We need a sidewalk delivery robot for our pilot with the neighbourhood shops. It takes chilled food and drinks to people nearby, drives among pedestrians, and has a remote operator who steps in when it gets stuck. We're a start-up and the first units have to be with users this season, so plan on 10 a year and expect changes between units. Aim for 20,000 euros of parts in each. There's no money for moulds or press tools.

It should carry 16 kg of cargo at up to 6 km/h and run 2.7 hours on a charge with the cooling on. Fully loaded, it has to climb, stop and stand on 10 degrees, rain included, and get over the 20 mm lips of dropped kerbs. The sidewalk rules allow 700 mm of width. Keep it under 1.2 m high on the move, and under 700 mm long so it shares a small lift with people. Empty, it should stay under 60 kg so two of us can get it into a van. We'll want to swap the cold box for other cargo without a workshop.

It has to use the charging docks we already own: two level contact strips, centred 142 and 165 mm above the floor, giving 29 V and 10 A. Someone will drive it into a dock too hard, so the contacts must take a 350 N push. People next to it must be able to stop it, and that can't depend on software. Staff also need to be able to push a dead one out of the way.

# The design

## What the slope and the kerb ask

I expect 45 kg empty. With 16 kg of cargo and 6.5 kg kept for growth, I size the drives for 67.5 kg.

- Holding on 10 degrees: 67.5 x 9.81 x sin 10° = 115 N.
- Starting uphill at 0.3 m/s² adds 20 N, and rolling drag of 4 % adds 26 N: 161 N in all.
- Shock: I take three times the static load on each wheel.

A 320 mm wheel meets a 20 mm lip at arccos(140/160) = 29 degrees, so it needs friction of tan 29° = 0.55. A 150 mm driven wheel would need 0.93, which is why the driven wheels are large.

## Four choices that set the shape

| Choice | Taken | Alternative | Why it loses |
|---|---|---|---|
| Steering | Two driven wheels, one caster | Four driven wheels, skid steer | On a 340 mm wheelbase, turning on the spot scrubs with up to 0.8 x 662 N x 0.17 m = 90 N m. That asks 24 N m a side, against 13 on the slope |
| Cold box | On the deck | Inside the body | Box (254 mm) over battery (125 mm) needs 379 mm; the bay has 366. It would also be hard to swap |
| Frame | 20 mm slotted profile | Folded sheet body | Every moved bracket would mean new holes in it |
| Long-range sensing | Two lidars on opposite corners, below the deck | One on top of the box | With beams 15 degrees down, it first sees the ground at 3.8 m; the corner units see it at 2.4 m |

Two frame posts stop below the lidars, so those corners are open. Two long posts and six slim pillars carry the top deck.

## Standing up on a short base

The lift limits the length to 700 mm. I take 610 mm overall, which leaves 375 mm from the drive axle to the trailing caster's contact. The cargo sits high, so the box stands at the back of the deck and the battery lies 262 mm behind the axle. I estimate the laden centre of mass at 130 mm behind the axle and 473 mm up.

It then tips forward at arctan(130/473) = 15.4 degrees. On the level it pitches over at 9.81 x 130/473 = 2.7 m/s², so the motor driver brakes at 1.5 and slows down on slopes by its tilt sensor. A stop button bites harder: with brakes 20 % over nominal, 2 x 12.8 N m / 0.16 m / 61 kg = 2.6 m/s², and the 4 % rolling drag makes it 3.0, so it can tip. Empty, it can too: the same brakes alone give 3.6 m/s² at 45 kg, and I estimate that it tips at 18 degrees, or 9.81 x tan 18° = 3.2 m/s².

## Drives

| Need at each wheel | Available |
|---|---|
| 161 N x 0.16 m / 2 = 13 N m uphill | 0.64 N m x 30 x 0.9 = 17 N m rated; gearbox peak 40 |
| 6 km/h | 3,000 / 30 = 100 rpm on 320 mm: 6.0 km/h |
| 115 N x 0.16 m / 2 = 9.2 N m to hold | Brake 0.32 x 30 / 0.9 = 10.7 N m at least |

The gearbox carries torque only. The wheel has its own 20 mm shaft in two 6004 bearings 40 mm apart. A 650 N shock acts 46 mm outside the outer bearing: 30 N m, or 38 MPa in the shaft. That bearing sees 650 x 86/40 = 1.4 kN.

Tyres are foam-filled, so they can't puncture. An 8 mm plate ties each drive to two side rails.

## Caster

The caster hangs on a 150 mm trailing arm with two 18 N/mm springs. At the wheel they give 36 x (150/185)² = 24 N/mm. Their preload bears the empty robot, and full cargo takes about 3 mm of the 20 mm travel. Rubber stops end the travel both ways. The thrust goes through a folded bridge straight into the rear rail.

## Materials and processes for ten a year

| Pieces | Material | Process and what it asks |
|---|---|---|
| Rails, posts | 6063-T6 profile | Sawn; ends tapped where needed |
| Floor, decks | 6061-T6, 3 and 5 mm | Laser; flat outlines |
| Drive plates | 6061-T6, 8 mm | Laser, then milled pockets and bores |
| Panels | 5052-H32, 2 and 3 mm | Laser, painted white |
| Bridge, trays | 5052-H32 | Laser and bend; inside radii of 5 and 2.5 mm |
| Axle housing, caster arm | 6061-T6 | Milled; pockets with cutter radii |
| Wheel shafts | Stainless 420 | Turned, key seats milled |
| Rims | 5052-H32, 3 mm | Spun; two equal halves |
| Caster fork | Stainless 304 | Laser, TIG-welded |
| Cold box, mudguards, camera stand | PA12 | Printed; no moulds |

The price aim and the tooling limit settle this table. They also favour bought motors, gearboxes, brakes and sensors.

## Power, dock and stopping

The dock's 29 V suits a 25.6 V, 25 Ah lithium iron phosphate pack. The dock contacts sit in a printed block whose two buttresses lead a push down to the floor plate.

Two stop buttons, the release handle and a watchdog lie in series in both channels of a safety relay. With a button on the back only, people in front would have to reach round, so the second sits on the front panel beside the screen, 450 mm up. When the loop opens, the relay takes the torque off both motors and drops the contactor and brakes without the computer. A key-locked handle lifts both brakes by Bowden cables, so they don't hold a dead robot.

Cables pass the two decks through sealing grommets. No electric cable crosses a moving joint.

## Rain

Side and rear panels press 3 mm foam tape to 2 mm against a flat frame. The front joint is filled with silicone, the rear fans have hoods, and the floor has drains. Whether that keeps the water out isn't shown: the two front sonars must first become a sealed type like the corner ones, then it needs a spray test.

## Assembly and service

1. Floor, bottom rails and front posts.
2. Complete drives, each on its plate.
3. Bridge with power parts, rear posts, caster, shelves.
4. Upper rails, sensor deck, top deck.
5. Battery, panels, mudguards, wheels, cold box.

For a battery change, the left panel (seen from the front) comes off, then a strap held by two thumb screws, and the pack slides out sideways. Four thumb screws hold the cold box. Its supply lead parts at a sealed plug on the front of the vent cover; without one, a swap would mean opening the box or the body. A cap keeps the free plug dry. Under the box, the deck has M6 clearance holes on a 50 mm grid for other cargo.

## Check against the brief

| Target | Verdict |
|---|---|
| 16 kg cargo | Missed for food and drinks: the liner holds about 10 litres, less its cooling unit, so drinks fill it at under 10 kg. To be tested with other cargo on the deck |
| Chilled cargo | To be tested, once the Peltier element's cooling is worked out against the leak through 20 mm of foam |
| 6 km/h | Met: 6.0 |
| 2.7 h | To be tested: 640 Wh x 0.9 / 210 W = 2.7 h, with the mean power estimated. The parts' ratings (173 W without motors and speaker) and 6 km/h on the level (40 W at the wheels) exceed that before losses: work out the mean, and enlarge the pack if it stays above |
| 10 degrees, laden | Met for torque and holding, 17 against 13 N m and 10.7 against 9.2. Stopping downhill, the driver's 0.5 m/s² is under the 0.9 that tips it; the button's 1.3 isn't, which change 2 must solve. Missed in rain: facing uphill the drive wheels carry 42 % of the weight and need friction of 0.41 just to stand and 0.63 to start, which needs a test even when dry. Wet limit 1:12 |
| 20 mm lips | To be tested |
| Width 700 mm | Met: 684 over the mudguards |
| Height 1.2 m | Met: 1,006 on the move |
| Length 700 mm | Met: 610, tyre to trailing caster |
| 60 kg empty | To be tested: 45 estimated |
| Swap cargo | Met: four thumb screws and two plugs, one for the supply and one for the camera, free the box by hand |
| Dock strips | Height met: 142 and 165 mm; full cargo lifts the front by under 1 mm. Reach to be tested: the contacts lie 56 mm behind the tyres' fronts and 4 mm behind the bumper's face. The front stop button stands 29 mm ahead of them, 265 mm above the upper strip, and a tall dock would press it: measure the docks, and move the button if they reach it |
| 350 N push | To be tested, after a stress sum for the printed block, pushed at the upper strip |
| Stop without software | Met: a button on the back and one on the front both open the relay's loop. Laden or empty, the robot can tip forward on that stop, toward whoever presses the front one; change 2 has to catch it |
| Push when dead | To be tested: the handle frees both brakes, but the push still has to turn gearboxes and motors |
| 20,000 euros | Not costed: the parts list has to be priced. Served by stock profile, laser-cut sheet, printed covers and bought drives |
| First units this season, 10 a year | Served by the same choices; delivery times to be confirmed |
| Pedestrians, remote operator | Not shown: lidars, cameras and a mobile router are aboard; stopping for people and the link's delay need trials |

The short base is the main trade-off. With the caster swung diagonally forward, the robot tips at an estimated 13.6 degrees over the line from drive wheel to caster. I also estimate that, laden, it would go over at a 100 mm step down, or at a kerb that stops its wheels from about 3.5 km/h. The skids can't catch that. It must keep to dropped kerbs and slow down for what its kerb lidars see.

The model that follows lacks these changes; all four hold up its release:

1. Widen the box, and lengthen it backwards over the caster, until 16 kg of drinks, with the gaps between them, fits clear of the cooling unit, then rework weight, grip, cooling and tipping.
2. Add support rollers ahead of the drive wheels, within the 90 mm of length left. Work out their reach and height for lips, the step, the kerb, a stop by the button and the dock.
3. Climb wet slopes backwards: the drive wheels then carry 83 % and need friction of 0.21 to stand, 0.28 to start. That takes a camera and near-range sensing at the rear, the rollers of change 2 to catch it at a lip below the slope, where it would tip forward, and a test on wet paving.
4. Fit sealed front sonars, before the spray test.

design.py (build123d, millimetres) builds the pieces and their assembly, and ends with product, the parts list, where each made piece names the folder of its shop programs. Its other words: bodies: what moves as one, the first standing still; joins: how the copies of a body hold; joints: a tree, each at 0 in the pose drawn; holds_by: the pair that keeps a setting, or hand, or load; stops: copies that meet at the end of a range; couples: gears, screws, belts and cables; rolls: how it runs on the floor; springs: their two ends; cables: drawn only; order: each copy with the way it comes from, and how far; show: about six seconds of the product at work; along: threaded on before the wire is fixed; bends: pressed aside as the other moves; carries: the load of its use; yearly: how many are made in a year; spec: the ratings, loads, sizes and flows of such a product; drives: what moves each axis; tools: tool points with their payload; unit: two parts of one bought reducer or screw. Part 1 of 5:

FILE: design.py
"""Sidewalk delivery robot: two driven wheels, a sprung caster, a cage of slotted profile and a cooler on the deck.

The origin lies on the ground between the drive wheels. The robot drives toward -y.
"""

import functools
import math

from build123d import *


X, Y, Z = Vector(1, 0, 0), Vector(0, 1, 0), Vector(0, 0, 1)
UP = (Align.CENTER, Align.CENTER, Align.MIN)
DOWN = (Align.CENTER, Align.CENTER, Align.MAX)
CUT = Mode.SUBTRACT
SIDES = (1, -1)


def grid(dx, dy, x=0, y=0):
    """The corners of a rectangle dx by dy about (x, y)."""
    return [(x + i * dx / 2, y + j * dy / 2) for j in SIDES for i in SIDES]


def pair(x, y=0):
    """A point and its mirror image across x = 0."""
    return [(x, y), (-x, y)]


def ring(diameter, count, start=0):
    """Points evenly spaced on a circle."""
    turns = [math.radians(start + 360 * k / count) for k in range(count)]
    return [(diameter / 2 * math.cos(t), diameter / 2 * math.sin(t)) for t in turns]


def mirrored(half):
    """A whole outline from its half at +x."""
    return half + [(-p[0], *p[1:]) for p in reversed(half) if p[0]]


# Fasteners: ISO sizes
CLEAR = {3: 3.4, 4: 4.5, 5: 5.5, 6: 6.6, 8: 9}
QUARTER = 6.35  # 1/4-20 UNC, under a lidar
PITCH = {3: 0.5, 4: 0.7, 5: 0.8, 6: 1, QUARTER: 1.27, 8: 1.25, 12: 1.75, 22: 1.5}
CAP_HEAD = {3: (5.5, 2.5), 4: (7, 3), 5: (8.5, 4), 6: (10, 5), 8: (13, 6)}  # diameter, key
BUTTON_HEAD = {3: (5.7, 2), 4: (7.6, 2.5), 5: (9.5, 3), QUARTER: (11.1, 4)}
SUNK_HEAD = {5: (11.2, 3)}
PAN_HEAD = {2.9: (5.5, 2.4), 4.2: (8, 3.1)}  # diameter, height
PILOT = {2.9: 2.3, 4.2: 3.3}
NYLOC = {3: (5.5, 2.4, 4), 4: (7, 3.2, 5), 8: (13, 6.8, 9.2), 12: (18, 10.8, 14.4)}  # across flats, hexagon, overall
CLINCH = {3: (4.2, 6.3, 1.5), 5: (6.4, 8.7, 2)}  # hole, body, height
WASHER_M4, WASHER_M5, WIDE_WASHER = (4.3, 9, 0.8), (5.3, 10, 1), (5.3, 20, 1.5)
BEARING_6004, BEARING_6001 = (20, 42, 12), (12, 28, 8)
LEAD_IN, PRESS = 0.5, 0.05
EDGE_BREAK = 0.3  # on both faces of the cut panels and plates, before they are coated
SPONGE, SQUEEZED = 4, 2.8  # pads and gaskets, free and fitted
SEAL_W, SEAL_T, SEAL_GAP = 5, 3, 2  # foam tape on the back of the side and rear panels: wide, thick, and as their screws squeeze it
FLANGE_W, FLANGE_T, FLANGE_PLAY = 6, 2, 0.2  # the flat frame that the tape is pressed against
JOINT_W, JOINT_DEPTH = 1.5, 4  # the silicone joint round the front panels

# Frame: 20 mm profile of the 5 series, slot 6, core for M5
PROFILE, PROFILE_ROUND, PROFILE_CORE = 20, 17, 4.2
SLOT = mirrored([(3, 10), (3, 8), (6, 8), (6, 7), (3, 4)])
END_THREAD = 14
BODY_W, FRONT, REAR = 400, -100, 350
BODY_L, MIDDLE = REAR - FRONT, (FRONT + REAR) / 2
CROSS_L, SIDE_L = BODY_W - 2 * PROFILE, BODY_L - 2 * PROFILE
POST_X, POST_FRONT, POST_REAR = (BODY_W - PROFILE) / 2, FRONT + PROFILE / 2, REAR - PROFILE / 2
FLOOR_Z, FLOOR_T = 100, 5
BASE_Z = FLOOR_Z + FLOOR_T
SHELF_Z, SENSOR_Z, CORNER_Z = 235, 605, 696  # tops of the lower rails, the upper rails and the long posts
BOTTOM_RAIL, LOWER_RAIL, UPPER_RAIL, TOP_RAIL = BASE_Z + PROFILE / 2, SHELF_Z - PROFILE / 2, SENSOR_Z - PROFILE / 2, CORNER_Z + PROFILE / 2
SILL_Z, LINTEL_Z = BASE_Z + PROFILE, SENSOR_Z - PROFILE
CORNER_WALL, CAP_PEGS, CAP_PEG_D = 4, [(16.5, 6), (6, 16.5)], 2.5
BAY_W, BAY_FRONT = 300, 149  # the caster's opening in the floor
FLOOR_SCREWS = pair(90, POST_FRONT) + pair(POST_X, 170) + pair(POST_X, 290)
DRAINS, DRAIN_D = pair(20, -72) + pair(174, 139), 6
BUMPER_T = 8
BRACKET, BRACKET_H, BRACKET_LEG, BRACKET_WEB, BRACKET_R = 22, 16, 3, 4, 3.5
BRACKET_HOLE, PANEL_SCREW, PANEL_SEAT = 14, 11, 2  # slot screws and panel screw from the corner; the front panels' seat below the frame's face
SLOT_DEPTH = PROFILE / 2 - PANEL_SEAT
BRACKET_OUTLINE = [(0, 0), (BRACKET, 0), (BRACKET, BRACKET, 6), (0, BRACKET)]
BRACKET_KINDS = {"Panel bracket": (0, JOINT_W + 0.7), "Seal bracket": (SEAL_GAP, FLANGE_W + FLANGE_PLAY)}  # rise of the panel's seat, width of the rebate

# Panels: x across, y the height above the ground
FRONT_T, PANEL_T, PANE_T, PANEL_GAP = 3, 2, 3, 0.5
FRONT_SPLIT = 236
FRONT_SCREW_X = CROSS_L / 2 - PANEL_SCREW
FRONT_MID_SCREWS = (197, 258, 510)
VISOR_LOW, VISOR_HIGH = 246, 522  # straight edges of the two shaped windows
VISOR = mirrored([(175, 0, 7), (175, 16, 8), (105, 55, 12)])
VISOR_PANE = mirrored([(57, -2.5, 2), (62, -9, 3), (151, -9, 3), (157, -0.8, 2), (177.7, -0.8, 1), (177.7, 23.6, 6), (111.5, 60.5, 12)])  # laps 5 to 9 but at shelf and brackets
PANE_TAPE = 1  # takes up the acrylic's growth in the sun
WINDOW_W, WINDOW_H, WINDOW_Z, WINDOW_LAP = 258, 64, 302, 12
SCREEN_W, SCREEN_H, SCREEN_Z, SCREEN_D = 227, 137, 424, 22
SCREEN_SCREWS = grid(268, 102)
FRONT_STOP_AT = (160, 450)  # between screen and post
SCREEN_CASE, SCREEN_GAP, SCREEN_SEAL_T, SCREEN_SEAL_W = (282, 152), 1, 1.5, 6
DOCK_TOP, DOCK_END, DOCK_BULGE, DOCK_PROUD, DOCK_DEPTH = 182, 49, 64, 5, 14
DOCK_EAR_X, DOCK_FOOT_T, DOCK_POCKET = 66, 10, (80, 14)
DOCK_RIB_X, DOCK_RIB_T, DOCK_TOE, DOCK_FEET = 45, 6, 66, pair(34, -42)  # two buttresses lead the push of the dock down to the floor
CONTACT_L, CONTACT_W, CONTACT_T, CONTACT_SUNK, CONTACT_Z = 72, 8, 5, 4, (142, 165)
CONTACT_SCREWS, LUG_T, LUG_REACH, LUG_L = pair(26), 1, 9, 10
SONAR_X, SONAR_STEP, SONAR_Z, SONAR_PITCH, SONAR_D, SONAR_TOE, SONAR_PROUD = 106, 21, 149, 26, 16, 12, 1.5
SONAR_HOLE, SONAR_SLOT = 19, 23
CAMERA_SHELF_W, CAMERA_SHELF_D, CAMERA_SHELF_Z, CAMERA_SHELF_LEG = 110, 62, 263, 14
CAMERA_SHELF_SCREWS = pair(38, 254)
STEREO_Y, STEREO_FEET, SCANNER_Y, SCANNER_SCREWS = 22, pair(42), 34, pair(18)
BEND_R = 2.5
# Rear panel
FAN, FAN_HOLES, FAN_BORE, FILTER_T, REAR_FAN_T, SPEAKER_T = 80, 71.5, 76, 6, 25, 3
REAR_FANS, SPEAKER_AT, SPEAKER_SCREWS, GRILLE_D = pair(92, 450), (0, 450), grid(46, 46), 5
STOP_AT, POWER_AT, RESET_AT, RELEASE_AT, ISOLATOR_AT, CHARGE_AT = (0, 540), (70, 540), (115, 540), (-70, 540), (-30, 386), (30, 386)
HOOD, HOOD_D, HOOD_R = 92, 32, 10
ANTENNAS = pair(150, 450)
CONTROL_D, CONTROL_L, ANTENNA_D = 22, 44, 12  # IEC 60947-5-1 mounting hole of 22.3

# Skids
SKID, SKID_BAR, SKID_Z, SKID_X, SKID_Y, SKID_R, SKID_EDGE = 94, 14, 58, 150, -5, 5, 3
SKID_WINDOW_R, SKID_BORE_D, SKID_BORE = 6, 9.5, 7
SKID_PITCH = SKID - SKID_BAR
SKID_LEG = FLOOR_Z - SKID_Z - SKID_BAR
KERB_SCREWS, KERB_LEAD = [(0, 20), (0, -20)], 12

# Drives: z runs outward from the side of the frame, y up from the axle
AXLE_Z, TYRE_W, TRACK, RATIO = 160, 58, 590, 30
WHEEL_Z = (TRACK - BODY_W) / 2
PLATE_T = 8
PLATE_SCREWS = [(y, z - AXLE_Z) for z in (BOTTOM_RAIL, LOWER_RAIL) for y in (-68, 68, 312)]
PLATE_BORE_D, PLATE_BORE = 10.5, 1  # spot faces: the heads stand proud
PLATE_POCKETS, PLATE_POCKET_R, PLATE_POCKET_DEPTH = [(170, 238), (92, 94), (28, -61)], 10, 6  # length and middle; the bridge's wall meets the rib between the first two
PLATE_POCKET_H, PLATE_MIDDLE = SHELF_Z - PROFILE - SILL_Z, (SHELF_Z + BASE_Z) / 2 - AXLE_Z
GEAR_FRAME, GEAR_PILOT, GEAR_PILOT_L, GEAR_BORE, GEAR_L = 60, 50, 3, 14, 72  # 60 frame: pilot 50, M5 on a circle of 70
GEAR_SCREWS = ring(70, 4, 45)
MOTOR_L, MOTOR_FLANGE, MOTOR_SHAFT, BRAKE_L, ENCODER_L = 68, 8, 8, 28, 16
BRAKE_SCREWS, ENCODER_SCREWS = ring(46, 3, 30), pair(15)
MOTOR_FLAT, DISC_PLAY = 0.7, 0.06  # depth of the shaft's flat; the brake disc's sliding fit on it
LEVER_Z, LEVER_T, LEVER_EYE, LEVER_LIFT, RELEASE_TRAVEL = -5.5, 3, (20, 43), 8, 9  # hand release; the lift in degrees
ADJUSTER_THREAD, ADJUSTER_OUT, ADJUSTER_HEAD, ADJUSTER_NUT = 14, 7, (8, 10), (8, 2.5)  # M5, drawn at the middle of its 8 mm
SHEATH_D, SHEATH_IN, SHEATH_BEND, WIRE_D = 4, 7, 60, 1.5
MOTOR_Z, BRAKE_Z, ENCODER_Z = -GEAR_L, -GEAR_L - MOTOR_L, -GEAR_L - MOTOR_L - BRAKE_L
HOUSING_W, HOUSING_LOW, HOUSING_HIGH, HOUSING_R, HOUSING_FACE = 90, -27, 62, 8, 55
NOSE_D, NOSE_Z, NOSE_BORE, SPIGOT_D, SPIGOT_Z = 48, 65, 28, 49.97, 3.5
HOUSING_SCREWS, HOUSING_THREAD = pair(37, -17) + pair(37, 44), 14
HOUSING_EDGE = 2
HOUSING_POCKETS, HOUSING_POCKET_R = [((52, 22), (0, 43), 36)] + [((14, 44), at, 43) for at in pair(34, 13)], 6.5  # size, middle and floor
SEAL, SEAL_Z = (25, 35, 7), 56  # DIN 3760
BEARING_Z = (GEAR_PILOT_L, HOUSING_FACE - BEARING_6004[2])
SPACER_L = BEARING_Z[1] - BEARING_Z[0] - BEARING_6004[2]
INNER_SPACER, OUTER_SPACER = (20.2, 25), (36, 41.8)
SHAFT_START, COLLAR_END, HUB_END = -26, 70, 102
SHAFT_FIT, CLIP_GROOVE, CLIP_T, AXLE_THREAD, RELIEF_D, RELIEF_L = 0.02, 19, 1.2, 12, 9.4, 4  # DIN 471 20 x 1.2
JOURNAL_FIT = 0.01  # k6 under the turning inner rings
GEAR_KEY, HUB_KEY = (5, 22, -13, 3, 2.3), (6, 22, 86, 3.5, 2.8)  # DIN 6885: width, length, middle, depth in shaft and in hub
TIP_THREAD, CENTRE_HOLE, AXLE_WASHER = 12, 4, (12.5, 26, 4)
HUB_D, HUB_FLANGE_D, HUB_FLANGE_T, RIM_SCREWS = 44, 100, 10, ring(80, 6)
RIM_T, BEAD_D, RIM_D, RIM_WELL, RIM_DEPTH, RIM_BEND = 3, 203, 232, 16, 24, 5  # ETRTO 57-203
BEAD_STRETCH = 4.5
RIM_BORE, SHAFT_TIP = HUB_D + 0.4, WHEEL_Z + RIM_T + RIM_DEPTH
DISC_D, DISC_T, CAP_D, CAP_T = 232, 1.5, 28, 4
KNOBS, KNOB_H = 40, 4
GUARD_W, GUARD_DROP, GUARD_T, GUARD_R, GUARD_CORNER, GUARD_NOSE, GUARD_TOP, GUARD_TILT = 94, 17, 2.5, 260, 112, 135, 357, 6
STAY_T, STAY_SCREWS, STAY_THREAD = 5, pair(14, 48), 10
LUG_X = WHEEL_Z - HOUSING_FACE - STAY_T
LUG_HOLES = [(-LUG_X, y, -27) for y in (13, -13)]

# Caster
SWIVEL_Y, TRAIL, CASTER_R, CASTER_W, CASTER_HUB = POST_REAR, 35, 75, 32, 36
BRIDGE_T, BRIDGE_R, BRIDGE_END = 4, 5, REAR + 5
BRIDGE_TAB, BRIDGE_TAB_Y = BODY_W / 2 - SEAL_GAP - FLANGE_T - PANEL_GAP, (160, 302)
BRIDGE_WALL, BRIDGE_TOP = BAY_FRONT - BRIDGE_T, SHELF_Z + BRIDGE_T
REAR_RAIL, REAR_SILL = BRIDGE_TOP + PROFILE / 2, BRIDGE_TOP + PROFILE  # the rear rail lies on the bridge and takes the springs' thrust
BRIDGE_SCREWS, BRIDGE_END_SCREWS = pair(POST_X, 174) + pair(POST_X, 262), pair(120, POST_REAR)
ARM_L, ARM_W, BUMP = 150, 72, 6  # the carrier is a trailing arm; 6 degrees are 20 mm at the wheel
CARRIER_Z, CARRIER_H, CARRIER_BORE = 166, 40, 36
CARRIER_OUTLINE = mirrored([(ARM_W / 2, -ARM_L - 16, 3), (ARM_W / 2, -19, 11), (73, -19, 17), (73, 17, 17), (0, 30, 60)])
CARRIER_WINDOW, CARRIER_WINDOW_AT = (52, 100, 11), (0, -84)
PIVOT_Y, PIVOT_Z = SWIVEL_Y - ARM_L, CARRIER_Z + CARRIER_H / 2
PIVOT_BUSH, PIVOT_FLANGE = (16, 18, 17), (24, 1)  # ISO 3547
PIVOT_SLEEVE = (8.4, 15.95, ARM_W + 2 * PIVOT_FLANGE[1] + 0.4)
PIVOT_LUG_T, PIVOT_LUG_W, PIVOT_LUG_SCREWS, PIVOT_LUG_THREAD = 12, 52, pair(16), 14
PIVOT_LUG_X = (PIVOT_SLEEVE[2] + PIVOT_LUG_T) / 2
SWIVEL_SEAT, SWIVEL_SPACER = BEARING_6004[1] - SHAFT_FIT, 12  # N7; the rows of balls are 24 apart
SWIVEL_STACK = 2 * BEARING_6004[2] + SWIVEL_SPACER
SPRINGS, SPRING_D, SPRING_WIRE, SPRING_COILS, SPRING_FREE, SPRING_L = pair(55), 28, 3.5, 5, 55, 50
SPRING_SEAT, SPRING_WEB, SPRING_HOLE, REBOUND_SEAT = 30, 4, 15, 26
SPRING_SEAT_DEPTH, CARRIER_EAR_X = 3, 38  # the seat holds the dead end coil only, and the working coils stand free beside the arm
SPRING_POST_D, SPRING_POST_FLANGE, SPRING_POST_SPIGOT = 12, 2, (20.4, 6)
REBOUND, BUFFERS, BUFFER = (SPRING_POST_D, 22, 3), pair(28), (20, 12, 6)
SPRING_Z = SHELF_Z - SPRING_POST_FLANGE - SPRING_L
SPRING_POST_Z = SPRING_Z - SPRING_WEB - REBOUND[2]
RETAINER_T, RETAINER_SCREWS, RETAINER_THREAD = 2, pair(30), 10
FORK_T, FORK_GAP, FORK_TOP, FORK_FRONT, FORK_BACK, FORK_EYE, FORK_KNEE = 4, 48, 160, -28, 32, 16, 26
KINGPIN_HEAD, KINGPIN_THREAD = (27, 5), 13  # a hexagon for a socket, which reaches it between the cheeks
KINGPIN_L = CARRIER_Z + SWIVEL_STACK - FORK_TOP + FORK_T - 0.5
KINGPIN_RING = (20.2, 26)
AXLE_BUSH, END_FLOAT = (8.4, 17), 0.2  # the two bushes meet in the middle, so that the bolt doesn't squeeze the bearings

# Supply and electronics
BATTERY, BATTERY_Y, BATTERY_RUNNER = (300, 90, 125), 262, 3  # on the bridge, behind wheel and mudguard: it slides out to the left
TRAY_L, TRAY_LIP, STRAP_W, STRAP_FOOT, STRAP_LIP, BATTERY_PLAY = 356, 18, 76, 24, 20, 0.8
STRAP_X, STRAP_H, STRAP_SCREWS = BATTERY[0] / 2 + SQUEEZED, BATTERY[2] + BATTERY_PLAY, pair(30, 15)
BATTERY_Z, PAD, PAD_Z = BRIDGE_TOP + PANEL_T, 30, 50
PLUG, PLUG_Z, PLUG_NOSE, PLUG_SCREWS, PLUG_STUDS = (48, 28, 20), 95, (24, 14, 18), pair(18), pair(7, 11)
POLE_D, POLE_L, POLE_TOP = 6, 34, PLUG[1] / 2 + 6
SIGNAL_PINS, SIGNAL_D, SIGNAL_L, SIGNAL_HOOD = [(0, 3), (0, -3)], 2, 26, 4  # CAN from the pack's gauge; they mate after the poles
SHELF_T, DRIVER_SHELF_Y, DRIVER_SHELF_W = 3, 74, 78
DRIVER_SHELF_SCREWS, DRIVER_GROMMETS = grid(2 * POST_X, 50), pair(130)
DRIVER, DRIVER_SCREWS = (150, 70, 36), grid(130, 50)
FUSE_AT, CONTROL_FUSE_AT, CHARGE_GUARD_AT, CONTACTOR_AT, RELAY_AT = (112, 168), (92, 198), (-92, 198), (0, 183), (-116, 168)  # on the bridge
CONVERTER_AT, CHOPPER_AT = (0, 110), (112, 110)  # on the floor, which cools them
FUSE_SCREWS, CONTACTOR_SCREWS, CONVERTER_SCREWS, RELAY_SCREWS, MODULE_SCREWS, FOOT_T = pair(32), pair(27), pair(36), pair(58), pair(49), 4
FUSE_STUD, FUSE_H, FUSE_WAYS, RELAY_H, MODULE_H, TERMINAL_Y = 17, 28, (-20, -10, 0, 10, 20), 70, 34, 22
GUARD_SIGNAL = (-8.5, -7)
PILLAR_D, PILLAR_THREAD, SHELF_PILLAR_D, SHELF_PILLAR_L = 10, 12, 12, 160
SHELF_PILLARS = pair(140, 206) + pair(140, 318)
COMPUTER_SHELF, COMPUTER_SHELF_Y = (344, 218), 219
COMPUTER, COMPUTER_AT, COMPUTER_SCREWS, MOUNT = (180, 130, 55), (-38, 245), grid(150, 100), (15, 15, 6)
BOARD, BOARD_T, BOARD_HOLES, STANDOFF_L = (100, 80), 1.6, grid(90, 70), 10
SAFETY_AT, DISTRIBUTION_AT, BOARD_GROMMETS = (115, 158), (115, 262), [(87, 210), (117, 210)]
SAFETY_PLUGS = {"supply": (-32, 26), "stop": (-16, 26), "coil": (-1, 26), "cord": (11, 26), "loop": (27, 26),
                "driver": (-28, -30), "heartbeat": (-9, -30), "left brake": (10, -30), "right brake": (28, -30)}
OUTLETS = ("cooler", "router", "screen", "lamp", "left fan", "right fan")
DISTRIBUTION_PLUGS = {"supply": (0, -26), **{name: (13 * (k - 2.5), 26) for k, name in enumerate(OUTLETS)}}
PLUG_H, XT60_H, PORT_PITCH, PORT_ROWS, SOCKET_PITCH = 9, 16, 15, (12, 30), 19
ROUTER, ROUTER_AT, ROUTER_SCREWS = (110, 80, 32), (0, 160), grid(90, 60)
GROMMET_HOLE, GROMMET_D = 20, 26
OPEN_BORE, ONE_LEAD, CAMERA_LEAD, THREE_LEADS = [(0, 0, 15)], [(0, 0, 5)], [(0, 0, 6)], [(-3, -3, 4), (3, -3, 3), (0, 3, 5)]  # x, y and diameter

# Sensor gap and deck
SENSOR_T, DECK_T, DECK_LAP = 3, 3, 5
DECK_TAPE_L, DECK_WINDOWS, COLLAR = 350, [(48, 220, 0), (30, 150, 100), (30, 150, -100)], 6  # the windows lie under the cooler: size and x
SENSOR_TOP = SENSOR_Z + SENSOR_T
DECK_TOP = TOP_RAIL - SLOT[0][0] + DECK_T
PILLAR_L = DECK_TOP - DECK_T - SENSOR_TOP
COMPUTER_SHELF_Z = BRIDGE_TOP + SHELF_PILLAR_L


def opposite(x, y):
    """A point and the one diagonally across the body from it."""
    return [(x, y), (-x, 2 * MIDDLE - y)]


DECK_PILLARS = opposite(-65, -10) + opposite(94, -65)
CORNER_PILLARS = opposite(-168, 24)  # behind the lidars and beside the rails: they carry the two corners that have no post
SENSOR_DECK_SCREWS = grid(2 * POST_X, 120, 0, MIDDLE) + opposite(40, POST_FRONT)
LIDARS, LIDAR_D, LIDAR_BASE, LIDAR_BAND, LIDAR_H, LIDAR_TURN = opposite(-150, -48), 103, 18, 39, 72, 45
LIDAR_PEGS, LIDAR_THREAD, LIDAR_SCREW_L = ring(89, 2, 90), 7.1, 9.5
RISER_AT, RISER, RISER_H, RISER_PLATE_T, RISER_SCREWS = (106, -14), 128, 24, 8, grid(108, 108)
NEAR_Y, NEAR_D, NEAR_H, NEAR_SCREWS = 10, 100, 50, pair(30)
STAND_Y, STAND, STAND_WALL_Y, STAND_SCREWS = -46, (84, 56, 20), 4, pair(35, -13)
EYE_Z, EYE_D, EYE_BOX, EYE_SCREWS = 681, 28, 30, pair(10)
IMU, IMU_Y, IMU_SCREWS = (56, 30, 8), -13, pair(22)
DECK_GROMMETS = [(16, -21), (80, 315)]  # the first lies right below the cooler's supply plug
SENSOR_GROMMETS = [(0, -2), DECK_GROMMETS[1]] + opposite(-65, 37) + [(RISER_AT[0], RISER_AT[1] + NEAR_Y)]
PAYLOAD_HOLES = [(x, y) for x in (-125, -75, 75, 125) for y in range(25, 226, 50)]  # for M6 bolts, on a grid of 50

# Cooler: y runs back from the seam behind the vent cover, z up from its underside
COOLER_Y = 53  # it stands at the back of the deck, so that its load lies well behind the axle
COOLER_Z, COOLER_W, COOLER_H, COVER_D, SHELL_D, LID_H = 720, 332, 254, 58, 242, 42
COOLER_R, COOLER_FOOT_R, COVER_EDGE, COVER_SEAM, LID_SHOULDER, WALL = 22, 14, 13, 1.5, 40, 3
LID_Z = COOLER_H - LID_H
VENT_ROWS, VENT_PITCH, VENT_H, VENT_Z = 19, 8.2, 3.6, 114
VENT_SLOTS = ([(40, 50), (56, 69), (76, 98), (105, 130)], [(31, 41), (48, 61), (68, 90), (97, 121)])
NOTCH = mirrored([(68, -1), (54, 10)])
THERMOSTAT, THERMOSTAT_Z = (33, 96), 135
SUPPLY_AT, SUPPLY_DROP = (DECK_GROMMETS[0][0], 27), 14  # supply socket in the vent cover; its plug's lead leaves so far below
POD_X, POD, POD_Z, POD_R, POD_PROUD, POD_SCREWS = 8, (114, 44, 36), 264, 14, 6, pair(30, 43)
TOP_CAMERA, TOP_CAMERA_SCREWS = (101, 32, 30), pair(22.5, 6)
CLAMP_X, CLAMP_W, CLAMP_T, THUMB_Y = 41, 20, 5, (-62, 317)
CLAMP_BOSSES, COOLER_FEET = grid(2 * CLAMP_X, 160, 0, SHELL_D / 2), grid(280, 176, 0, SHELL_D / 2)
COVER_TOP_SCREWS, COVER_FOOT_SCREWS, COVER_TAB = pair(125, LID_Z + 6.5), pair(110, -9), 14
FOAM_T, FOAM_H, LINER_WALL, LEDGE = 20, 180, 2.5, 13
LINER_IN = WALL + FOAM_T
LINER_W, LINER_D = COOLER_W - 2 * LINER_IN, SHELL_D - 2 * LINER_IN
FRONT_FOAM_W, LID_FOAM_SIZE = LINER_W - 10, (LINER_W - 36, LINER_D - 24)
LINER_R, SKIRT, GASKET_OUT, GASKET_IN = 14, 2, 4, -LINER_WALL  # the last three from the liner's outside
SINK_L, SINK_BASE, FIN_H, FIN_T, FINS, COOLER_FAN_X, COOLER_FAN_T = 240, 6, 20, 2, 11, 75, 15
FIN_PITCH = FAN_HOLES / 7
SINK_SCREWS = [(s * 100, s * FIN_PITCH / 2) for s in SIDES]
COLD_SCREWS = [(s * 30, s * FIN_PITCH / 2) for s in SIDES]
COOLER_FAN_SCREWS = [(s * COOLER_FAN_X + k * FAN_HOLES / 2, k * FAN_HOLES / 2) for s in SIDES for k in SIDES]
PELTIER, PELTIER_T, COLD_SINK_L, COLD_GASKET = 40, 4, 100, (84, 60)
COLD_COLLAR, COLD_FAN_SCREWS = (76, 52), grid(FAN_HOLES, FAN_HOLES)[::3]
SINK_GASKET, SINK_GASKET_Y, SINK_GASKET_W, SINK_GASKET_T, SINK_GROOVE = (86, 80), -9, 6, 2, 1.4
PELTIER_LEADS, LEAD_SLOT, WIRE_SEAL, WIRE_SEAL_GRIP = pair(18, -3.5 * FIN_PITCH), 4, (2, 7, 3), 0.8  # they leave between two fins of the heat sink
(PROBE_AT, COLD_LEAD), LEAD_WAY, PROBE = pair(6, VENT_Z - 62), (22, 16), (4, 25)
POD_PLUG, USB_PLUG, USB_AT = (10, 16, 3), (6.5, 12, 24), (4, -20)  # the pod's opening passes the plug
USB_C, USB_GRIP = (2.6, 8.4, 6.5), 0.04  # the socket's springs grip the plug's narrow sides
LID_DISH, LID_DISH_DEPTH = (190, 150, 16), 1.2
COLD_BLOCK_L = LINER_IN + LINER_WALL + SQUEEZED - PELTIER_T
LID_OPEN, HINGE_R, HINGE_EYE, HINGE_X, HINGE_W, HINGE_PIN = 110, 10, 9, 125, 14, (4, 30)
HINGE_Y = HINGE_R * math.tan(math.radians(LID_OPEN / 2))
HINGE_Z = COOLER_H - HINGE_R
MAGNETS, MAGNET = pair(100, 231.5), (10, 5)


# ---------------------------------------------------------------- sketches and features


def outline(points, plane=Plane.XY):
    """A face through (x, y) or (x, y, corner radius) points."""
    with BuildSketch(plane) as sketch:
        Polygon(*[p[:2] for p in points], align=None)
        for x, y, radius in (p for p in points if len(p) == 3):
            fillet(sketch.vertices().sort_by_distance((x, y, 0))[0], radius)
    return sketch.sketch


def strip(path, thickness, radius, plane=Plane.XY):
    """The section of a bent sheet: path is one of its faces, and the metal lies to the left of it."""
    points = [Vector(p) for p in path]
    ways = [(b - a).normalized() for a, b in zip(points, points[1:])]
    near, far = [], []
    for point, before, after in zip(points, ways[:1] + ways, ways + ways[-1:]):
        across = point + Z.cross(before + after) * (thickness / (1 + before.dot(after)))
        turn = before.cross(after).Z
        radii = [(radius + thickness,), (radius,)][:: 1 if turn > 0 else -1] if abs(turn) > 1e-6 else [(), ()]
        near.append((point.X, point.Y, *radii[0]))
        far.append((across.X, across.Y, *radii[1]))
    return outline(near + far[::-1], plane)


def turned(profile):
    """Revolves (radius, z) points about z."""
    revolve(outline(profile, Plane.XZ), Axis.Z)


def bores(points, diameter, z0, z1, plane=Plane.XY, mode=CUT):
    """Round holes from z0 to z1 at points of a plane; with Mode.ADD, bosses."""
    with Locations(*[Location(plane) * Pos(x, y, (z0 + z1) / 2) for x, y in points]):
        Cylinder(diameter / 2, abs(z1 - z0), mode=mode)


def bosses(points, diameter, z0, z1, plane=Plane.XY):
    bores(points, diameter, z0, z1, plane, Mode.ADD)


def blind_threads(points, d, z, depth, plane=Plane.XY):
    """Blind tapped holes from z, up if depth is positive, each with its drilled run-out and point."""
    way, core = math.copysign(1, depth), d - PITCH[d]
    end = z + depth + way * 3 * PITCH[d]
    bores(points, d, z, z + depth, plane)
    bores(points, core, z, end, plane)
    with Locations(*[Location(plane) * Pos(x, y, end) * Rot(90 - 90 * way, 0, 0) for x, y in points]):
        Cone(core / 2, 0, 0.3 * core, align=UP, mode=CUT)


def slab(length, width, z0, z1, radius=0, at=(0, 0), plane=Plane.XY, mode=Mode.ADD):
    """A rectangle with round corners, extruded from z0 to z1."""
    corners = [(at[0] + i * length / 2, at[1] + j * width / 2, radius)[: 3 if radius else 2] for i, j in ((1, 1), (-1, 1), (-1, -1), (1, -1))]
    extrude(outline(corners, plane.offset(z0)), z1 - z0, dir=plane.z_dir, mode=mode)


def tube_profile(bore, outside, length, edge=0.3):
    a, b = bore / 2, outside / 2
    return [(a, 0), (b - edge, 0), (b, edge), (b, length - edge), (b - edge, length), (a, length)]


FACING = Plane(origin=(0, 0, 0), x_dir=X, z_dir=-Y)  # x across, y up, z to the front


# ---------------------------------------------------------------- standard parts


def key_socket(across_flats, top, depth):
    extrude(outline(ring(across_flats / math.cos(math.pi / 6), 6), Plane.XY.offset(top)), -depth, mode=CUT)


def shank(d, length):
    return [(0, -length), (0.4 * d, -length), (d / 2, 0.1 * d - length)]


@functools.cache
def make_cap_screw(d, length):
    head, key = CAP_HEAD[d]
    with BuildPart() as screw:
        turned(shank(d, length) + [(d / 2, 0), (head / 2, 0), (head / 2, 0.9 * d), (head / 2 - 0.1 * d, d), (0, d)])
        key_socket(key, d, 0.55 * d)
    return screw.part


@functools.cache
def make_button_screw(d, length):
    (head, key), height = BUTTON_HEAD[d], 0.55 * d
    with BuildPart() as screw:
        turned(shank(d, length) + [(d / 2, 0), (head / 2, 0), (head / 2, 0.15 * height), (0.42 * head, 0.55 * height), (0.62 * key, height), (0, height)])
        key_socket(key, height, 0.6 * height)
    return screw.part


@functools.cache
def make_sunk_screw(d, length):
    head, key = SUNK_HEAD[d]
    with BuildPart() as screw:
        turned(shank(d, length) + [(d / 2, (d - head) / 2), (head / 2, 0), (0, 0)])
        key_socket(key, 0, 2.2)
    return screw.part


@functools.cache
def make_tapping_screw(d, length):
    head, height = PAN_HEAD[d]
    with BuildPart() as screw:
        turned([(0, -length), (0.1 * d, -length), (d / 2, 0.8 * d - length), (d / 2, 0), (head / 2, 0), (head / 2, 0.55 * height), (0.33 * head, height), (0, height)])
        for size in ((0.5 * head, 0.7), (0.7, 0.5 * head)):
            slab(*size, height / 2, height, mode=CUT)
    return screw.part


def make_thumb_screw():
    with BuildPart() as screw:
        turned(shank(5, 12) + [(2.5, 0), (4, 0), (4, 4), (5.5, 5), (5.5, 13), (4.5, 14), (0, 14)])
    return screw.part


@functools.cache
def make_locknut(d):
    flats, hexagon, overall = NYLOC[d]
    with BuildPart() as nut:
        extrude(outline(ring(flats / math.cos(math.pi / 6), 6)), hexagon)
        turned([(0, hexagon), (0.47 * flats, hexagon), (0.4 * flats, overall), (0, overall)])
        bores([(0, 0)], d, 0, overall)
    return nut.part


def make_thin_nut(d, flats, height):
    with BuildPart() as nut:
        extrude(outline(ring(flats / math.cos(math.pi / 6), 6)), height)
        bores([(0, 0)], d, 0, height)
    return nut.part


@functools.cache
def make_clinch_nut(d):
    """z = 0 is the face of the sheet."""
    hole, body, height = CLINCH[d]
    with BuildPart() as nut:
        turned([(d / 2, -0.9), (hole / 2, -0.9), (hole / 2, 0), (body / 2, 0), (body / 2, height), (d / 2, height)])
    return nut.part


def make_ring(bore, outside, height):
    """An insert, a standoff, a washer or a magnet."""
    with BuildPart() as plain:
        Cylinder(outside / 2, abs(height), align=UP if height > 0 else DOWN)
        if bore:
            bores([(0, 0)], bore, 0, height)
    return plain.part


def make_bearing_ring(size, inner):
    bore, outside, width = size
    race = bore + 0.32 * (outside - bore)
    with BuildPart() as bearing:
        turned(tube_profile(bore, race, width, 0.1) if inner else tube_profile(race + 0.6, outside, width))
    return bearing.part


def make_slot_nut(d):
    """Roll-in T-nut of the 5 series, which its spring ball holds where it is put; z = 0 is the face of the profile, and the slot runs along x."""
    with BuildPart() as nut:
        extrude(outline(mirrored([(2.9, -0.7), (2.9, -2), (5.5, -2), (5.5, -3), (3.3, -5.2)]), Plane.YZ.offset(-5)), 13, dir=X)
        bosses([(5.5, 0)], 2.5, -6, -5)  # the ball
        bores([(0, 0)], d, -6, 0)
    return nut.part


def make_key(size):
    """Parallel key; z = 0 is the floor of its seat."""
    width, length = size[:2]
    with BuildPart() as key:
        with BuildSketch():
            SlotOverall(length, width)
        extrude(amount=width)
    return key.part


def make_hinge_pin():
    with BuildPart() as pin:
        turned(tube_profile(0, *HINGE_PIN, 0.4))
    return pin.part


def make_grommet(holes):
    """z = 0 is the top of the sheet."""
    b, c = GROMMET_HOLE / 2, GROMMET_D / 2
    with BuildPart() as grommet:
        turned([(0, 2), (c - 1, 2), (c, 0), (b, 0), (b, -SHELF_T), (b + 0.7, -SHELF_T), (b - 0.5, -SHELF_T - 2), (0, -SHELF_T - 2)])
        for x, y, diameter in holes:
            bores([(x, y)], diameter, -SHELF_T - 2, 2)
    return grommet.part


# ---------------------------------------------------------------- frame


def profile_section(quarter_round):
    """Four slots, or two slots and a round corner toward +x +y."""
    half = PROFILE / 2
    with BuildSketch() as section:
        add(outline([(half, half, PROFILE_ROUND if quarter_round else 1), (-half, half, 1), (-half, -half, 1), (half, -half, 1)]))
        for turn in (90, 180) if quarter_round else (0, 90, 180, 270):
            Polygon(*SLOT, align=None, rotation=turn, mode=CUT)
        Circle(PROFILE_CORE / 2, mode=CUT)
    return section.sketch


def rail(length):
    with BuildPart() as bar:
        extrude(profile_section(False), length)
    return bar.part


def round_rail(length):
    with BuildPart() as bar:
        extrude(profile_section(True), length)
        bores([(0, 0)], 5, 0, END_THREAD)
        bores([(0, 0)], 5, length - END_THREAD, length)
    return bar.part


def make_cross_rail():
    return rail(CROSS_L)


def make_side_rail():
    return rail(SIDE_L)


def make_long_post():
    return round_rail(CORNER_Z - BASE_Z)


def make_short_post():
    return round_rail(SENSOR_Z - BASE_Z)


def make_top_cross_rail():
    return round_rail(CROSS_L)


def make_top_side_rail():
    return round_rail(SIDE_L)


def ball():
    """The outside of a ball corner, from its inner corner toward +x +y +z."""
    with BuildPart() as cube:
        Box(PROFILE, PROFILE, PROFILE, align=Align.MIN)
        fillet([e for e in cube.edges() if e.center().X + e.center().Y + e.center().Z > 2 * PROFILE], PROFILE_ROUND)
    return cube.part


CORNER_SEATS = [Location(Plane(origin=Vector(1, 1, 1) * PROFILE / 2 - way * (PROFILE / 2 - CORNER_WALL), z_dir=way)) for way in (X, Y, Z)]


def make_ball_corner():
    with BuildPart() as corner:
        add(ball())
        with Locations((CORNER_WALL,) * 3):
            Box(PROFILE, PROFILE, PROFILE, align=Align.MIN, mode=CUT)
        with Locations(*CORNER_SEATS):
            CounterSinkHole(CLEAR[5] / 2, SUNK_HEAD[5][0] / 2, CORNER_WALL, 90)
        bores(CAP_PEGS, CAP_PEG_D, 0, CORNER_WALL)
    return corner.part


def make_corner_cap():
    with BuildPart() as cap:
        add(ball())
        with Locations((CORNER_WALL,) * 3):
            Box(PROFILE, PROFILE, PROFILE, align=Align.MIN, mode=Mode.INTERSECT)
        bosses(CAP_PEGS, CAP_PEG_D + PRESS, 0.5, CORNER_WALL)
    return cap.part


def frame_bracket(rise, rebate):
    """Ties a rail to a post; a panel is screwed to its web at z = -rise, and the panel's seal passes in a rebate."""
    with BuildPart() as bracket:
        extrude(outline(BRACKET_OUTLINE, Plane.XY.offset(-rise)), BRACKET_H + rise)
        slab(2 * BRACKET, 2 * BRACKET, BRACKET_WEB, BRACKET_H, BRACKET_R, (BRACKET + BRACKET_LEG,) * 2, mode=CUT)
        for size in ((2 * rebate, 2 * BRACKET), (2 * BRACKET, 2 * rebate)):
            slab(*size, -rise, FLANGE_T, mode=CUT)
        bores([(PANEL_SCREW, PANEL_SCREW)], 4, -rise, BRACKET_WEB)
        bores([(BRACKET_HOLE, SLOT_DEPTH)], CLEAR[4], 0, -BRACKET_LEG, Plane.XZ)
        bores([(BRACKET_HOLE, SLOT_DEPTH)], CLEAR[4], 0, BRACKET_LEG, Plane.YZ)
    return bracket.part


def make_panel_bracket():
    return frame_bracket(*BRACKET_KINDS["Panel bracket"])


def make_seal_bracket():
    """Its rebate bears the seal frame, and its seat stops the panel when the tape is squeezed by a third."""
    return frame_bracket(*BRACKET_KINDS["Seal bracket"])


POSTS = [(POST_X, POST_FRONT), (-POST_X, POST_REAR), (-POST_X, POST_FRONT), (POST_X, POST_REAR)]  # two long, two short
SKID_SCREWS = grid(2 * POST_X, SKID_PITCH, 0, SKID_Y)
KERB_HOLES = [(s * SKID_X + x, SKID_Y + y) for s in SIDES for x, y in KERB_SCREWS]
FLOOR_UNITS = [(CONVERTER_AT, CONVERTER_SCREWS), (CHOPPER_AT, MODULE_SCREWS)]
FLOOR_HOLES = [(at[0] + x, at[1] + y) for at, screws in FLOOR_UNITS for x, y in screws]


def make_floor_plate():
    half = BODY_W / 2
    with BuildPart() as plate:
        extrude(outline(mirrored([(0, BAY_FRONT), (BAY_W / 2, BAY_FRONT, 30), (BAY_W / 2, REAR, 6), (half, REAR, PROFILE_ROUND), (half, FRONT, PROFILE_ROUND)])[1:]), FLOOR_T)
        bores(POSTS + FLOOR_SCREWS + SKID_SCREWS, CLEAR[5], 0, FLOOR_T)
        bores(KERB_HOLES, CLEAR[4], 0, FLOOR_T)
        bores(pair(SKID_X, SKID_Y), KERB_LEAD, 0, FLOOR_T)
        bores(DRAINS, DRAIN_D, 0, FLOOR_T)
        bores(FLOOR_HOLES + DOCK_FEET, 4, 0, FLOOR_T)
    return plate.part


SLOT_FOOT = [(0, 2.8), (-2.1, 2.8), (-2.1, 4.6), (-4, 4.6), (-4, -4.6), (-2.1, -4.6), (-2.1, -2.8), (0, -2.8)]


def make_slot_cover():
    """Lies flush in the front slot of the upper rail."""
    with BuildPart() as cover:
        extrude(outline(SLOT_FOOT), CROSS_L, dir=Z)
    return cover.part


def bumper_section():
    """x to the front from the face of the rail, y up from its slot."""
    top, low = PROFILE / 2, FLOOR_Z - BOTTOM_RAIL
    with BuildSketch() as section:
        add(outline([(0, low), (BUMPER_T, low, 3), (BUMPER_T, top, 3), (0, top)] + SLOT_FOOT))
        with Locations((BUMPER_T / 2, (top + low) / 2)):
            RectangleRounded(BUMPER_T - 4, top - low - 4, 1, mode=CUT)
    return section.sketch


def make_bumper():
    with BuildPart() as bumper:
        extrude(bumper_section(), CROSS_L)
    return bumper.part


def make_skid():
    with BuildPart() as skid:
        slab(SKID, SKID, 0, SKID_BAR, SKID_R)
        fillet(skid.edges().group_by(Axis.Z)[0], SKID_EDGE)
        slab(SKID - 2 * SKID_BAR, SKID - 2 * SKID_BAR, 0, SKID_BAR, SKID_WINDOW_R, mode=CUT)
        holes = grid(SKID_PITCH, SKID_PITCH)[::2]
        bores(holes, CLEAR[5], 0, SKID_BAR)
        bores(holes, SKID_BORE_D, 0, SKID_BORE)
    return skid.part


def make_skid_leg():
    with BuildPart() as leg:
        turned(tube_profile(CLEAR[5], SKID_BAR, SKID_LEG, LEAD_IN))
    return leg.part


def make_skid_pad():
    """A wear cap for the corner toward +x +y."""
    with BuildPart() as pad:
        for grow, back, mode in ((1.7, 9, Mode.ADD), (0.1, 10, CUT)):
            reach = SKID_BAR / 2 + grow
            with BuildPart(mode=mode) as corner:
                extrude(outline([(reach, reach, SKID_R + grow), (-back, reach), (-back, -back), (reach, -back)], Plane.XY.offset(-grow)), SKID_BAR + grow)
                fillet([e for e in corner.edges().group_by(Axis.Z)[0] if min(e.center().X, e.center().Y) > 1 - back], SKID_EDGE + grow)
        slab(6, 6, -2, 0, at=(-10, -10), mode=CUT)
        bores([(0, 0)], 6, -2, 0)
    return pad.part


def make_kerb_lidar():
    """Hangs from z = 0."""
    with BuildPart() as lidar:
        turned([(0, 8), (5, 8), (5, 0), (28, 0), (28, -9), (25, -10), (24, -21, 2), (0, -21)])
        bores(KERB_SCREWS, 4, 0, -7)
    return lidar.part


# ---------------------------------------------------------------- panels and what they carry


def panel_screws(width, low, high):
    return pair(width / 2 - PANEL_SCREW, low + PANEL_SCREW) + pair(width / 2 - PANEL_SCREW, high - PANEL_SCREW)


def seal_screws(width, low):
    """At the corners and in the middle of each edge, so that the tape doesn't bow the panel."""
    return panel_screws(width, low, LINTEL_Z) + pair(width / 2 - PANEL_SCREW, (low + LINTEL_Z) / 2) + [(0, low + PANEL_SCREW), (0, LINTEL_Z - PANEL_SCREW)]


SIDE_SCREWS, REAR_SCREWS = seal_screws(SIDE_L, SHELF_Z), seal_screws(CROSS_L, REAR_SILL)
FRONT_SCREWS = panel_screws(CROSS_L, SILL_Z, LINTEL_Z) + [p for z in FRONT_MID_SCREWS for p in pair(FRONT_SCREW_X, z)]
SCREEN_HOLES = [(x, SCREEN_Z + y) for x, y in SCREEN_SCREWS]
VISORS = [Pos(0, VISOR_HIGH), Pos(0, VISOR_LOW) * Rot(0, 0, 180)]


def front_blank(low, high):
    slab(CROSS_L - 2 * JOINT_W, high - low, 0, FRONT_T, 1, (0, (low + high) / 2))


def bay_outline(width, low, inset, z0, z1, mode=Mode.ADD):
    """The opening of a side or of the rear, less an inset all round."""
    slab(width - 2 * inset, LINTEL_Z - low - 2 * inset, z0, z1, 1, (0, (low + LINTEL_Z) / 2), mode=mode)


def dock_outline(grow, plane=Plane.XY):
    low = SILL_Z - 2 * grow
    return outline(mirrored([(DOCK_END + grow, low), (DOCK_BULGE + grow, (SILL_Z + DOCK_TOP) / 2, 45), (DOCK_END + grow, DOCK_TOP + grow, 8)]), plane)


def make_upper_front_panel():
    with BuildPart() as panel:
        front_blank(FRONT_SPLIT + PANEL_GAP / 2, LINTEL_Z - JOINT_W)
        for place in VISORS:
            extrude(place * outline(VISOR), FRONT_T, mode=CUT)
        slab(SCREEN_W, SCREEN_H, 0, FRONT_T, 2, (0, SCREEN_Z), mode=CUT)
        slab(WINDOW_W, WINDOW_H, 0, FRONT_T, 1, (0, WINDOW_Z), mode=CUT)
        bores([p for p in FRONT_SCREWS if p[1] > FRONT_SPLIT] + SCREEN_HOLES, CLEAR[4], 0, FRONT_T)
        bores(CAMERA_SHELF_SCREWS, CLEAR[3], 0, FRONT_T)
        bores([FRONT_STOP_AT], CONTROL_D + 0.3, 0, FRONT_T)
    return panel.part


def make_lower_front_panel():
    with BuildPart() as panel:
        front_blank(SILL_Z + PANEL_GAP, FRONT_SPLIT - PANEL_GAP / 2)
        extrude(VISORS[1] * outline(VISOR), FRONT_T, mode=CUT)
        extrude(dock_outline(PANEL_GAP), FRONT_T, mode=CUT)
        with BuildSketch():
            for x, width in ((SONAR_X - SONAR_STEP, SONAR_HOLE), (SONAR_X + SONAR_STEP, SONAR_SLOT)):
                with Locations(*grid(2 * x, SONAR_PITCH, 0, SONAR_Z)):
                    SlotOverall(width, SONAR_HOLE) if width > SONAR_HOLE else Circle(width / 2)
                with Locations(*pair(x, SONAR_Z - SONAR_PITCH / 2)):
                    Rectangle(width, SONAR_HOLE, align=(Align.CENTER, Align.MAX))
        extrude(amount=FRONT_T, mode=CUT)
        bores([p for p in FRONT_SCREWS if p[1] < FRONT_SPLIT], CLEAR[4], 0, FRONT_T)
    return panel.part


def make_side_panel():
    with BuildPart() as panel:
        bay_outline(SIDE_L, SHELF_Z, PANEL_GAP, 0, PANEL_T)
        bores(SIDE_SCREWS, CLEAR[4], 0, PANEL_T)
    return panel.part


REAR_CONTROLS = [STOP_AT, POWER_AT, RESET_AT, RELEASE_AT, ISOLATOR_AT, CHARGE_AT]
REAR_FAN_HOLES = [p for at in REAR_FANS for p in grid(FAN_HOLES, FAN_HOLES, *at)]
SPEAKER_HOLES = [(SPEAKER_AT[0] + x, SPEAKER_AT[1] + y) for x, y in SPEAKER_SCREWS]


def make_rear_panel():
    with BuildPart() as panel:
        bay_outline(CROSS_L, REAR_SILL, PANEL_GAP, 0, PANEL_T)
        bores(REAR_SCREWS + REAR_FAN_HOLES, CLEAR[4], 0, PANEL_T)
        bores(REAR_FANS, FAN_BORE, 0, PANEL_T)
        bores(REAR_CONTROLS, CONTROL_D + 0.3, 0, PANEL_T)
        bores(ANTENNAS, ANTENNA_D + 0.5, 0, PANEL_T)
        bores(SPEAKER_HOLES, CLEAR[3], 0, PANEL_T)
        bores([(SPEAKER_AT[0] + x, SPEAKER_AT[1] + y) for x, y in [(0, 0)] + ring(18, 6) + ring(36, 12)], GRILLE_D, 0, PANEL_T)
    return panel.part

def make_panel_seal(width, low):
    """Foam tape, stuck by its whole width round the back of a panel."""
    with BuildPart() as seal:
        bay_outline(width, low, PANEL_GAP, -SEAL_T, 0)
        bay_outline(width, low, PANEL_GAP + SEAL_W, -SEAL_T, 0, CUT)
    return seal.part


def seal_frame(width, low):
    """The flange that a panel's tape is pressed against; it lies in the brackets' rebates, and is bedded all round to the profiles in MS polymer."""
    with BuildPart() as frame:
        bay_outline(width, low, FLANGE_PLAY, 0, FLANGE_T)
        bay_outline(width, low, FLANGE_W, 0, FLANGE_T, CUT)
    return frame.part


def make_side_seal_frame():
    return seal_frame(SIDE_L, SHELF_Z)


def make_rear_seal_frame():
    return seal_frame(CROSS_L, REAR_SILL)


def make_front_seal():
    """The front panels stay on for service, so their joint is gunned full of silicone; it is open below, where the bay drains."""
    with BuildPart() as bead:
        for inset, mode in ((0, Mode.ADD), (JOINT_W, CUT)):
            half, top = CROSS_L / 2 - inset, (LINTEL_Z - inset, 1)[: 2 if inset else 1]
            extrude(outline(mirrored([(half, SILL_Z), (half, *top)]), Plane.XY.offset(PANEL_SEAT - JOINT_DEPTH)), JOINT_DEPTH, mode=mode)
    return bead.part


def make_shaped_window():
    with BuildPart() as pane:
        extrude(outline(VISOR_PANE), PANE_T)
    return pane.part


def make_window_tape():
    """Double-sided foam tape, which bonds the pane all round."""
    with BuildPart() as tape:
        extrude(outline(VISOR_PANE), PANE_TAPE)
        extrude(outline(VISOR), PANE_TAPE, mode=CUT)
    return tape.part


def camera_pane(thickness):
    """Laps the opening all round, by half as much where the camera shelf passes."""
    half, notch = WINDOW_H / 2 + WINDOW_LAP, CAMERA_SHELF_Z + 1 - WINDOW_Z
    edge, shelf = WINDOW_W / 2 + WINDOW_LAP, CAMERA_SHELF_W / 2 + 2
    extrude(outline(mirrored([(shelf, notch, 3), (shelf + 6, -half, 3), (edge, -half, 4), (edge, half, 4)])), thickness)


def make_camera_window():
    with BuildPart() as pane:
        camera_pane(PANE_T)
    return pane.part


def make_camera_tape():
    """Double-sided foam tape: the pane's 0.3 mm of growth at each end shear it by 30 %."""
    with BuildPart() as tape:
        camera_pane(PANE_TAPE)
        slab(WINDOW_W, WINDOW_H, 0, PANE_TAPE, 1, mode=CUT)
    return tape.part


def make_screen():
    with BuildPart() as screen:
        slab(*SCREEN_CASE, -SCREEN_D, -SCREEN_GAP, 4)
        slab(SCREEN_W - 1, SCREEN_H - 1, -SCREEN_GAP, FRONT_T - 1, 2)
        slab(40, 14, -SCREEN_D - 8, -SCREEN_D, 2, (-60, -20))  # plug
        bosses(SCREEN_SCREWS, 10, -SCREEN_GAP, 0)
        bores(SCREEN_SCREWS, 4, 0, -8)
    return screen.part


def make_screen_seal():
    with BuildPart() as seal:
        slab(SCREEN_W + 2 * SCREEN_SEAL_W, SCREEN_H + 2 * SCREEN_SEAL_W, -SCREEN_SEAL_T, 0, 2)
        slab(SCREEN_W, SCREEN_H, -SCREEN_SEAL_T, 0, 2, mode=CUT)
    return seal.part


def make_status_lamp():
    with BuildPart() as lamp:
        slab(200, 22, -10, 0, 6)
    return lamp.part


def make_camera_shelf():
    """The corner at the origin lies on the back of the panel; y runs back, z up."""
    with BuildPart() as shelf:
        extrude(strip([(CAMERA_SHELF_D, 0), (0, 0), (0, -CAMERA_SHELF_LEG)], PANEL_T, BEND_R, Plane.YZ), CAMERA_SHELF_W / 2, both=True)
        bores([(x, z - CAMERA_SHELF_Z) for x, z in CAMERA_SHELF_SCREWS], CLINCH[3][0], 0, -PANEL_T, Plane.XZ)
        bores([(x, STEREO_Y) for x, _ in STEREO_FEET] + [(x, SCANNER_Y) for x, _ in SCANNER_SCREWS], CLEAR[4], 0, -PANEL_T)
    return shelf.part


def make_stereo_camera():
    with BuildPart() as camera:
        for foot in STEREO_FEET:
            slab(20, 20, 0, 30, 3, foot)
        slab(232, 30, -14, 14, 12, (0, 42), FACING)
        bosses(pair(103, 42), 18, 14, 16, FACING)
        bosses([(-70, 42)], 10, -22, -14, FACING)
        bores(STEREO_FEET, 4, 0, 8)
    return camera.part


def make_front_scanner():
    with BuildPart() as scanner:
        slab(50, 50, -32, 0, 4)
        turned([(0, -32), (23, -32), (20, -70, 3), (0, -70)])
        bosses([(0, -14)], 9, 0, -31, Plane.YZ)
        bores(SCANNER_SCREWS, 4, 0, -8)
    return scanner.part


CONTACT_HOLES = [(x, z) for z in CONTACT_Z for x, _ in CONTACT_SCREWS]
CONTACT_SEAT = DOCK_PROUD - CONTACT_SUNK


def make_dock_block():
    """Its ears are screwed to the bottom rail, and the feet of its two buttresses to the floor."""
    rail, foot = PANEL_SEAT - PROFILE - PANEL_GAP, BASE_Z + DOCK_FOOT_T
    buttress = [(DOCK_TOP - 4, -DOCK_DEPTH), (SILL_Z, -DOCK_DEPTH), (SILL_Z, rail), (BASE_Z, rail), (BASE_Z, -DOCK_TOE), (foot, -DOCK_TOE), (DOCK_TOP - 4, rail)]
    feet = [(x, FRONT + PANEL_SEAT - y) for x, y in DOCK_FEET]
    with BuildPart() as block:
        extrude(dock_outline(0, Plane.XY.offset(-DOCK_DEPTH)), DOCK_DEPTH + DOCK_PROUD)
        slab(2 * DOCK_EAR_X + 10, DOCK_FOOT_T, -DOCK_DEPTH, -PANEL_GAP, at=(0, SILL_Z + DOCK_FOOT_T / 2))
        for s, (x, z) in zip(SIDES, feet):
            extrude(outline(buttress, Plane.YZ.offset(s * DOCK_RIB_X)), DOCK_RIB_T / 2, both=True)
            slab(2 * (DOCK_RIB_X - abs(x)), 2 * (DOCK_TOE + z), -foot, -BASE_Z, 2, (x, z), Plane.XZ)
        for z in CONTACT_Z:
            slab(*DOCK_POCKET, -DOCK_DEPTH, CONTACT_SEAT - WALL, 5, (0, z), mode=CUT)
            slab(CONTACT_L + 0.6, CONTACT_W + 0.6, CONTACT_SEAT, DOCK_PROUD, 3, (0, z), mode=CUT)
            slab(LUG_REACH + 10, 10, CONTACT_SEAT - WALL, CONTACT_SEAT, 2, (LUG_REACH / 2, z), mode=CUT)  # the lug lies on the contact itself
        bores(CONTACT_HOLES, CLEAR[3], CONTACT_SEAT - WALL, CONTACT_SEAT)
        bores(pair(DOCK_EAR_X, -SLOT_DEPTH), CLEAR[4], -SILL_Z, -SILL_Z - DOCK_FOOT_T, Plane.XZ)
        bores(feet, CLEAR[4], -BASE_Z, -foot, Plane.XZ)
    return block.part


def make_dock_contact():
    with BuildPart() as contact:
        slab(CONTACT_L, CONTACT_W, 0, CONTACT_T, 3)
        bores(CONTACT_SCREWS, 3, 0, CONTACT_T)
        bores([(0, 0)], 4, 0, CONTACT_T)  # terminal
    return contact.part


def make_ring_lug():
    """Angled; z = 0 lies on the contact."""
    with BuildPart() as lug:
        slab(LUG_REACH + 8, 8, 0, LUG_T, 3, (LUG_REACH / 2, 0))
        bosses([(LUG_REACH, 0)], 5, LUG_T, LUG_L)
        bores([(0, 0)], WASHER_M4[0], 0, LUG_T)
    return lug.part


SONAR_SEATS = [Pos(-SONAR_STEP, 0, 0), Pos(SONAR_STEP, 0, 0) * Rot(0, SONAR_TOE, 0)]
SONAR_CANS = [(0, SONAR_PITCH / 2), (0, -SONAR_PITCH / 2)]


def make_sonar_holder():
    with BuildPart() as holder:
        slab(68, 46, -7, 0, 4)
        for seat in SONAR_SEATS:
            bores(SONAR_CANS, SONAR_D + 0.3, -12, 4, Plane(seat))
    return holder.part


def make_sonar():
    with BuildPart() as sonar:
        bosses(SONAR_CANS, SONAR_D, -12, 0)
        bores(SONAR_CANS, SONAR_D - 3, -1, 0)
        slab(20, 44, -13.6, -12, 1)
        slab(6, 12, -20, -13.6)  # plug
    return sonar.part


def make_fan(thickness):
    """A frame from z = 0 to its thickness, with the hub on seven blades."""
    with BuildPart() as fan:
        slab(FAN, FAN, 0, thickness, 5)
        bores([(0, 0)], FAN_BORE, 0, thickness)
        bosses([(0, 0)], 32, 1, thickness - 1)
        with Locations(*[Rot(0, 0, 360 * k / 7) * Pos(26.5, 0, thickness / 2) * Rot(35, 0, 0) for k in range(7)]):
            Box(24, 14, 1.2)
        bores(grid(FAN_HOLES, FAN_HOLES), CLEAR[4], 0, thickness)
    return fan.part


def make_fan_filter():
    with BuildPart() as cover:
        slab(FAN + 4, FAN + 4, 0, FILTER_T, 6)
        for row in range(-3, 4):
            slab(68 - 3 * row * row, 6, 0, FILTER_T, 2, (0, 9 * row), mode=CUT)
        bores(grid(FAN_HOLES, FAN_HOLES), CLEAR[4], 0, FILTER_T)
    return cover.part
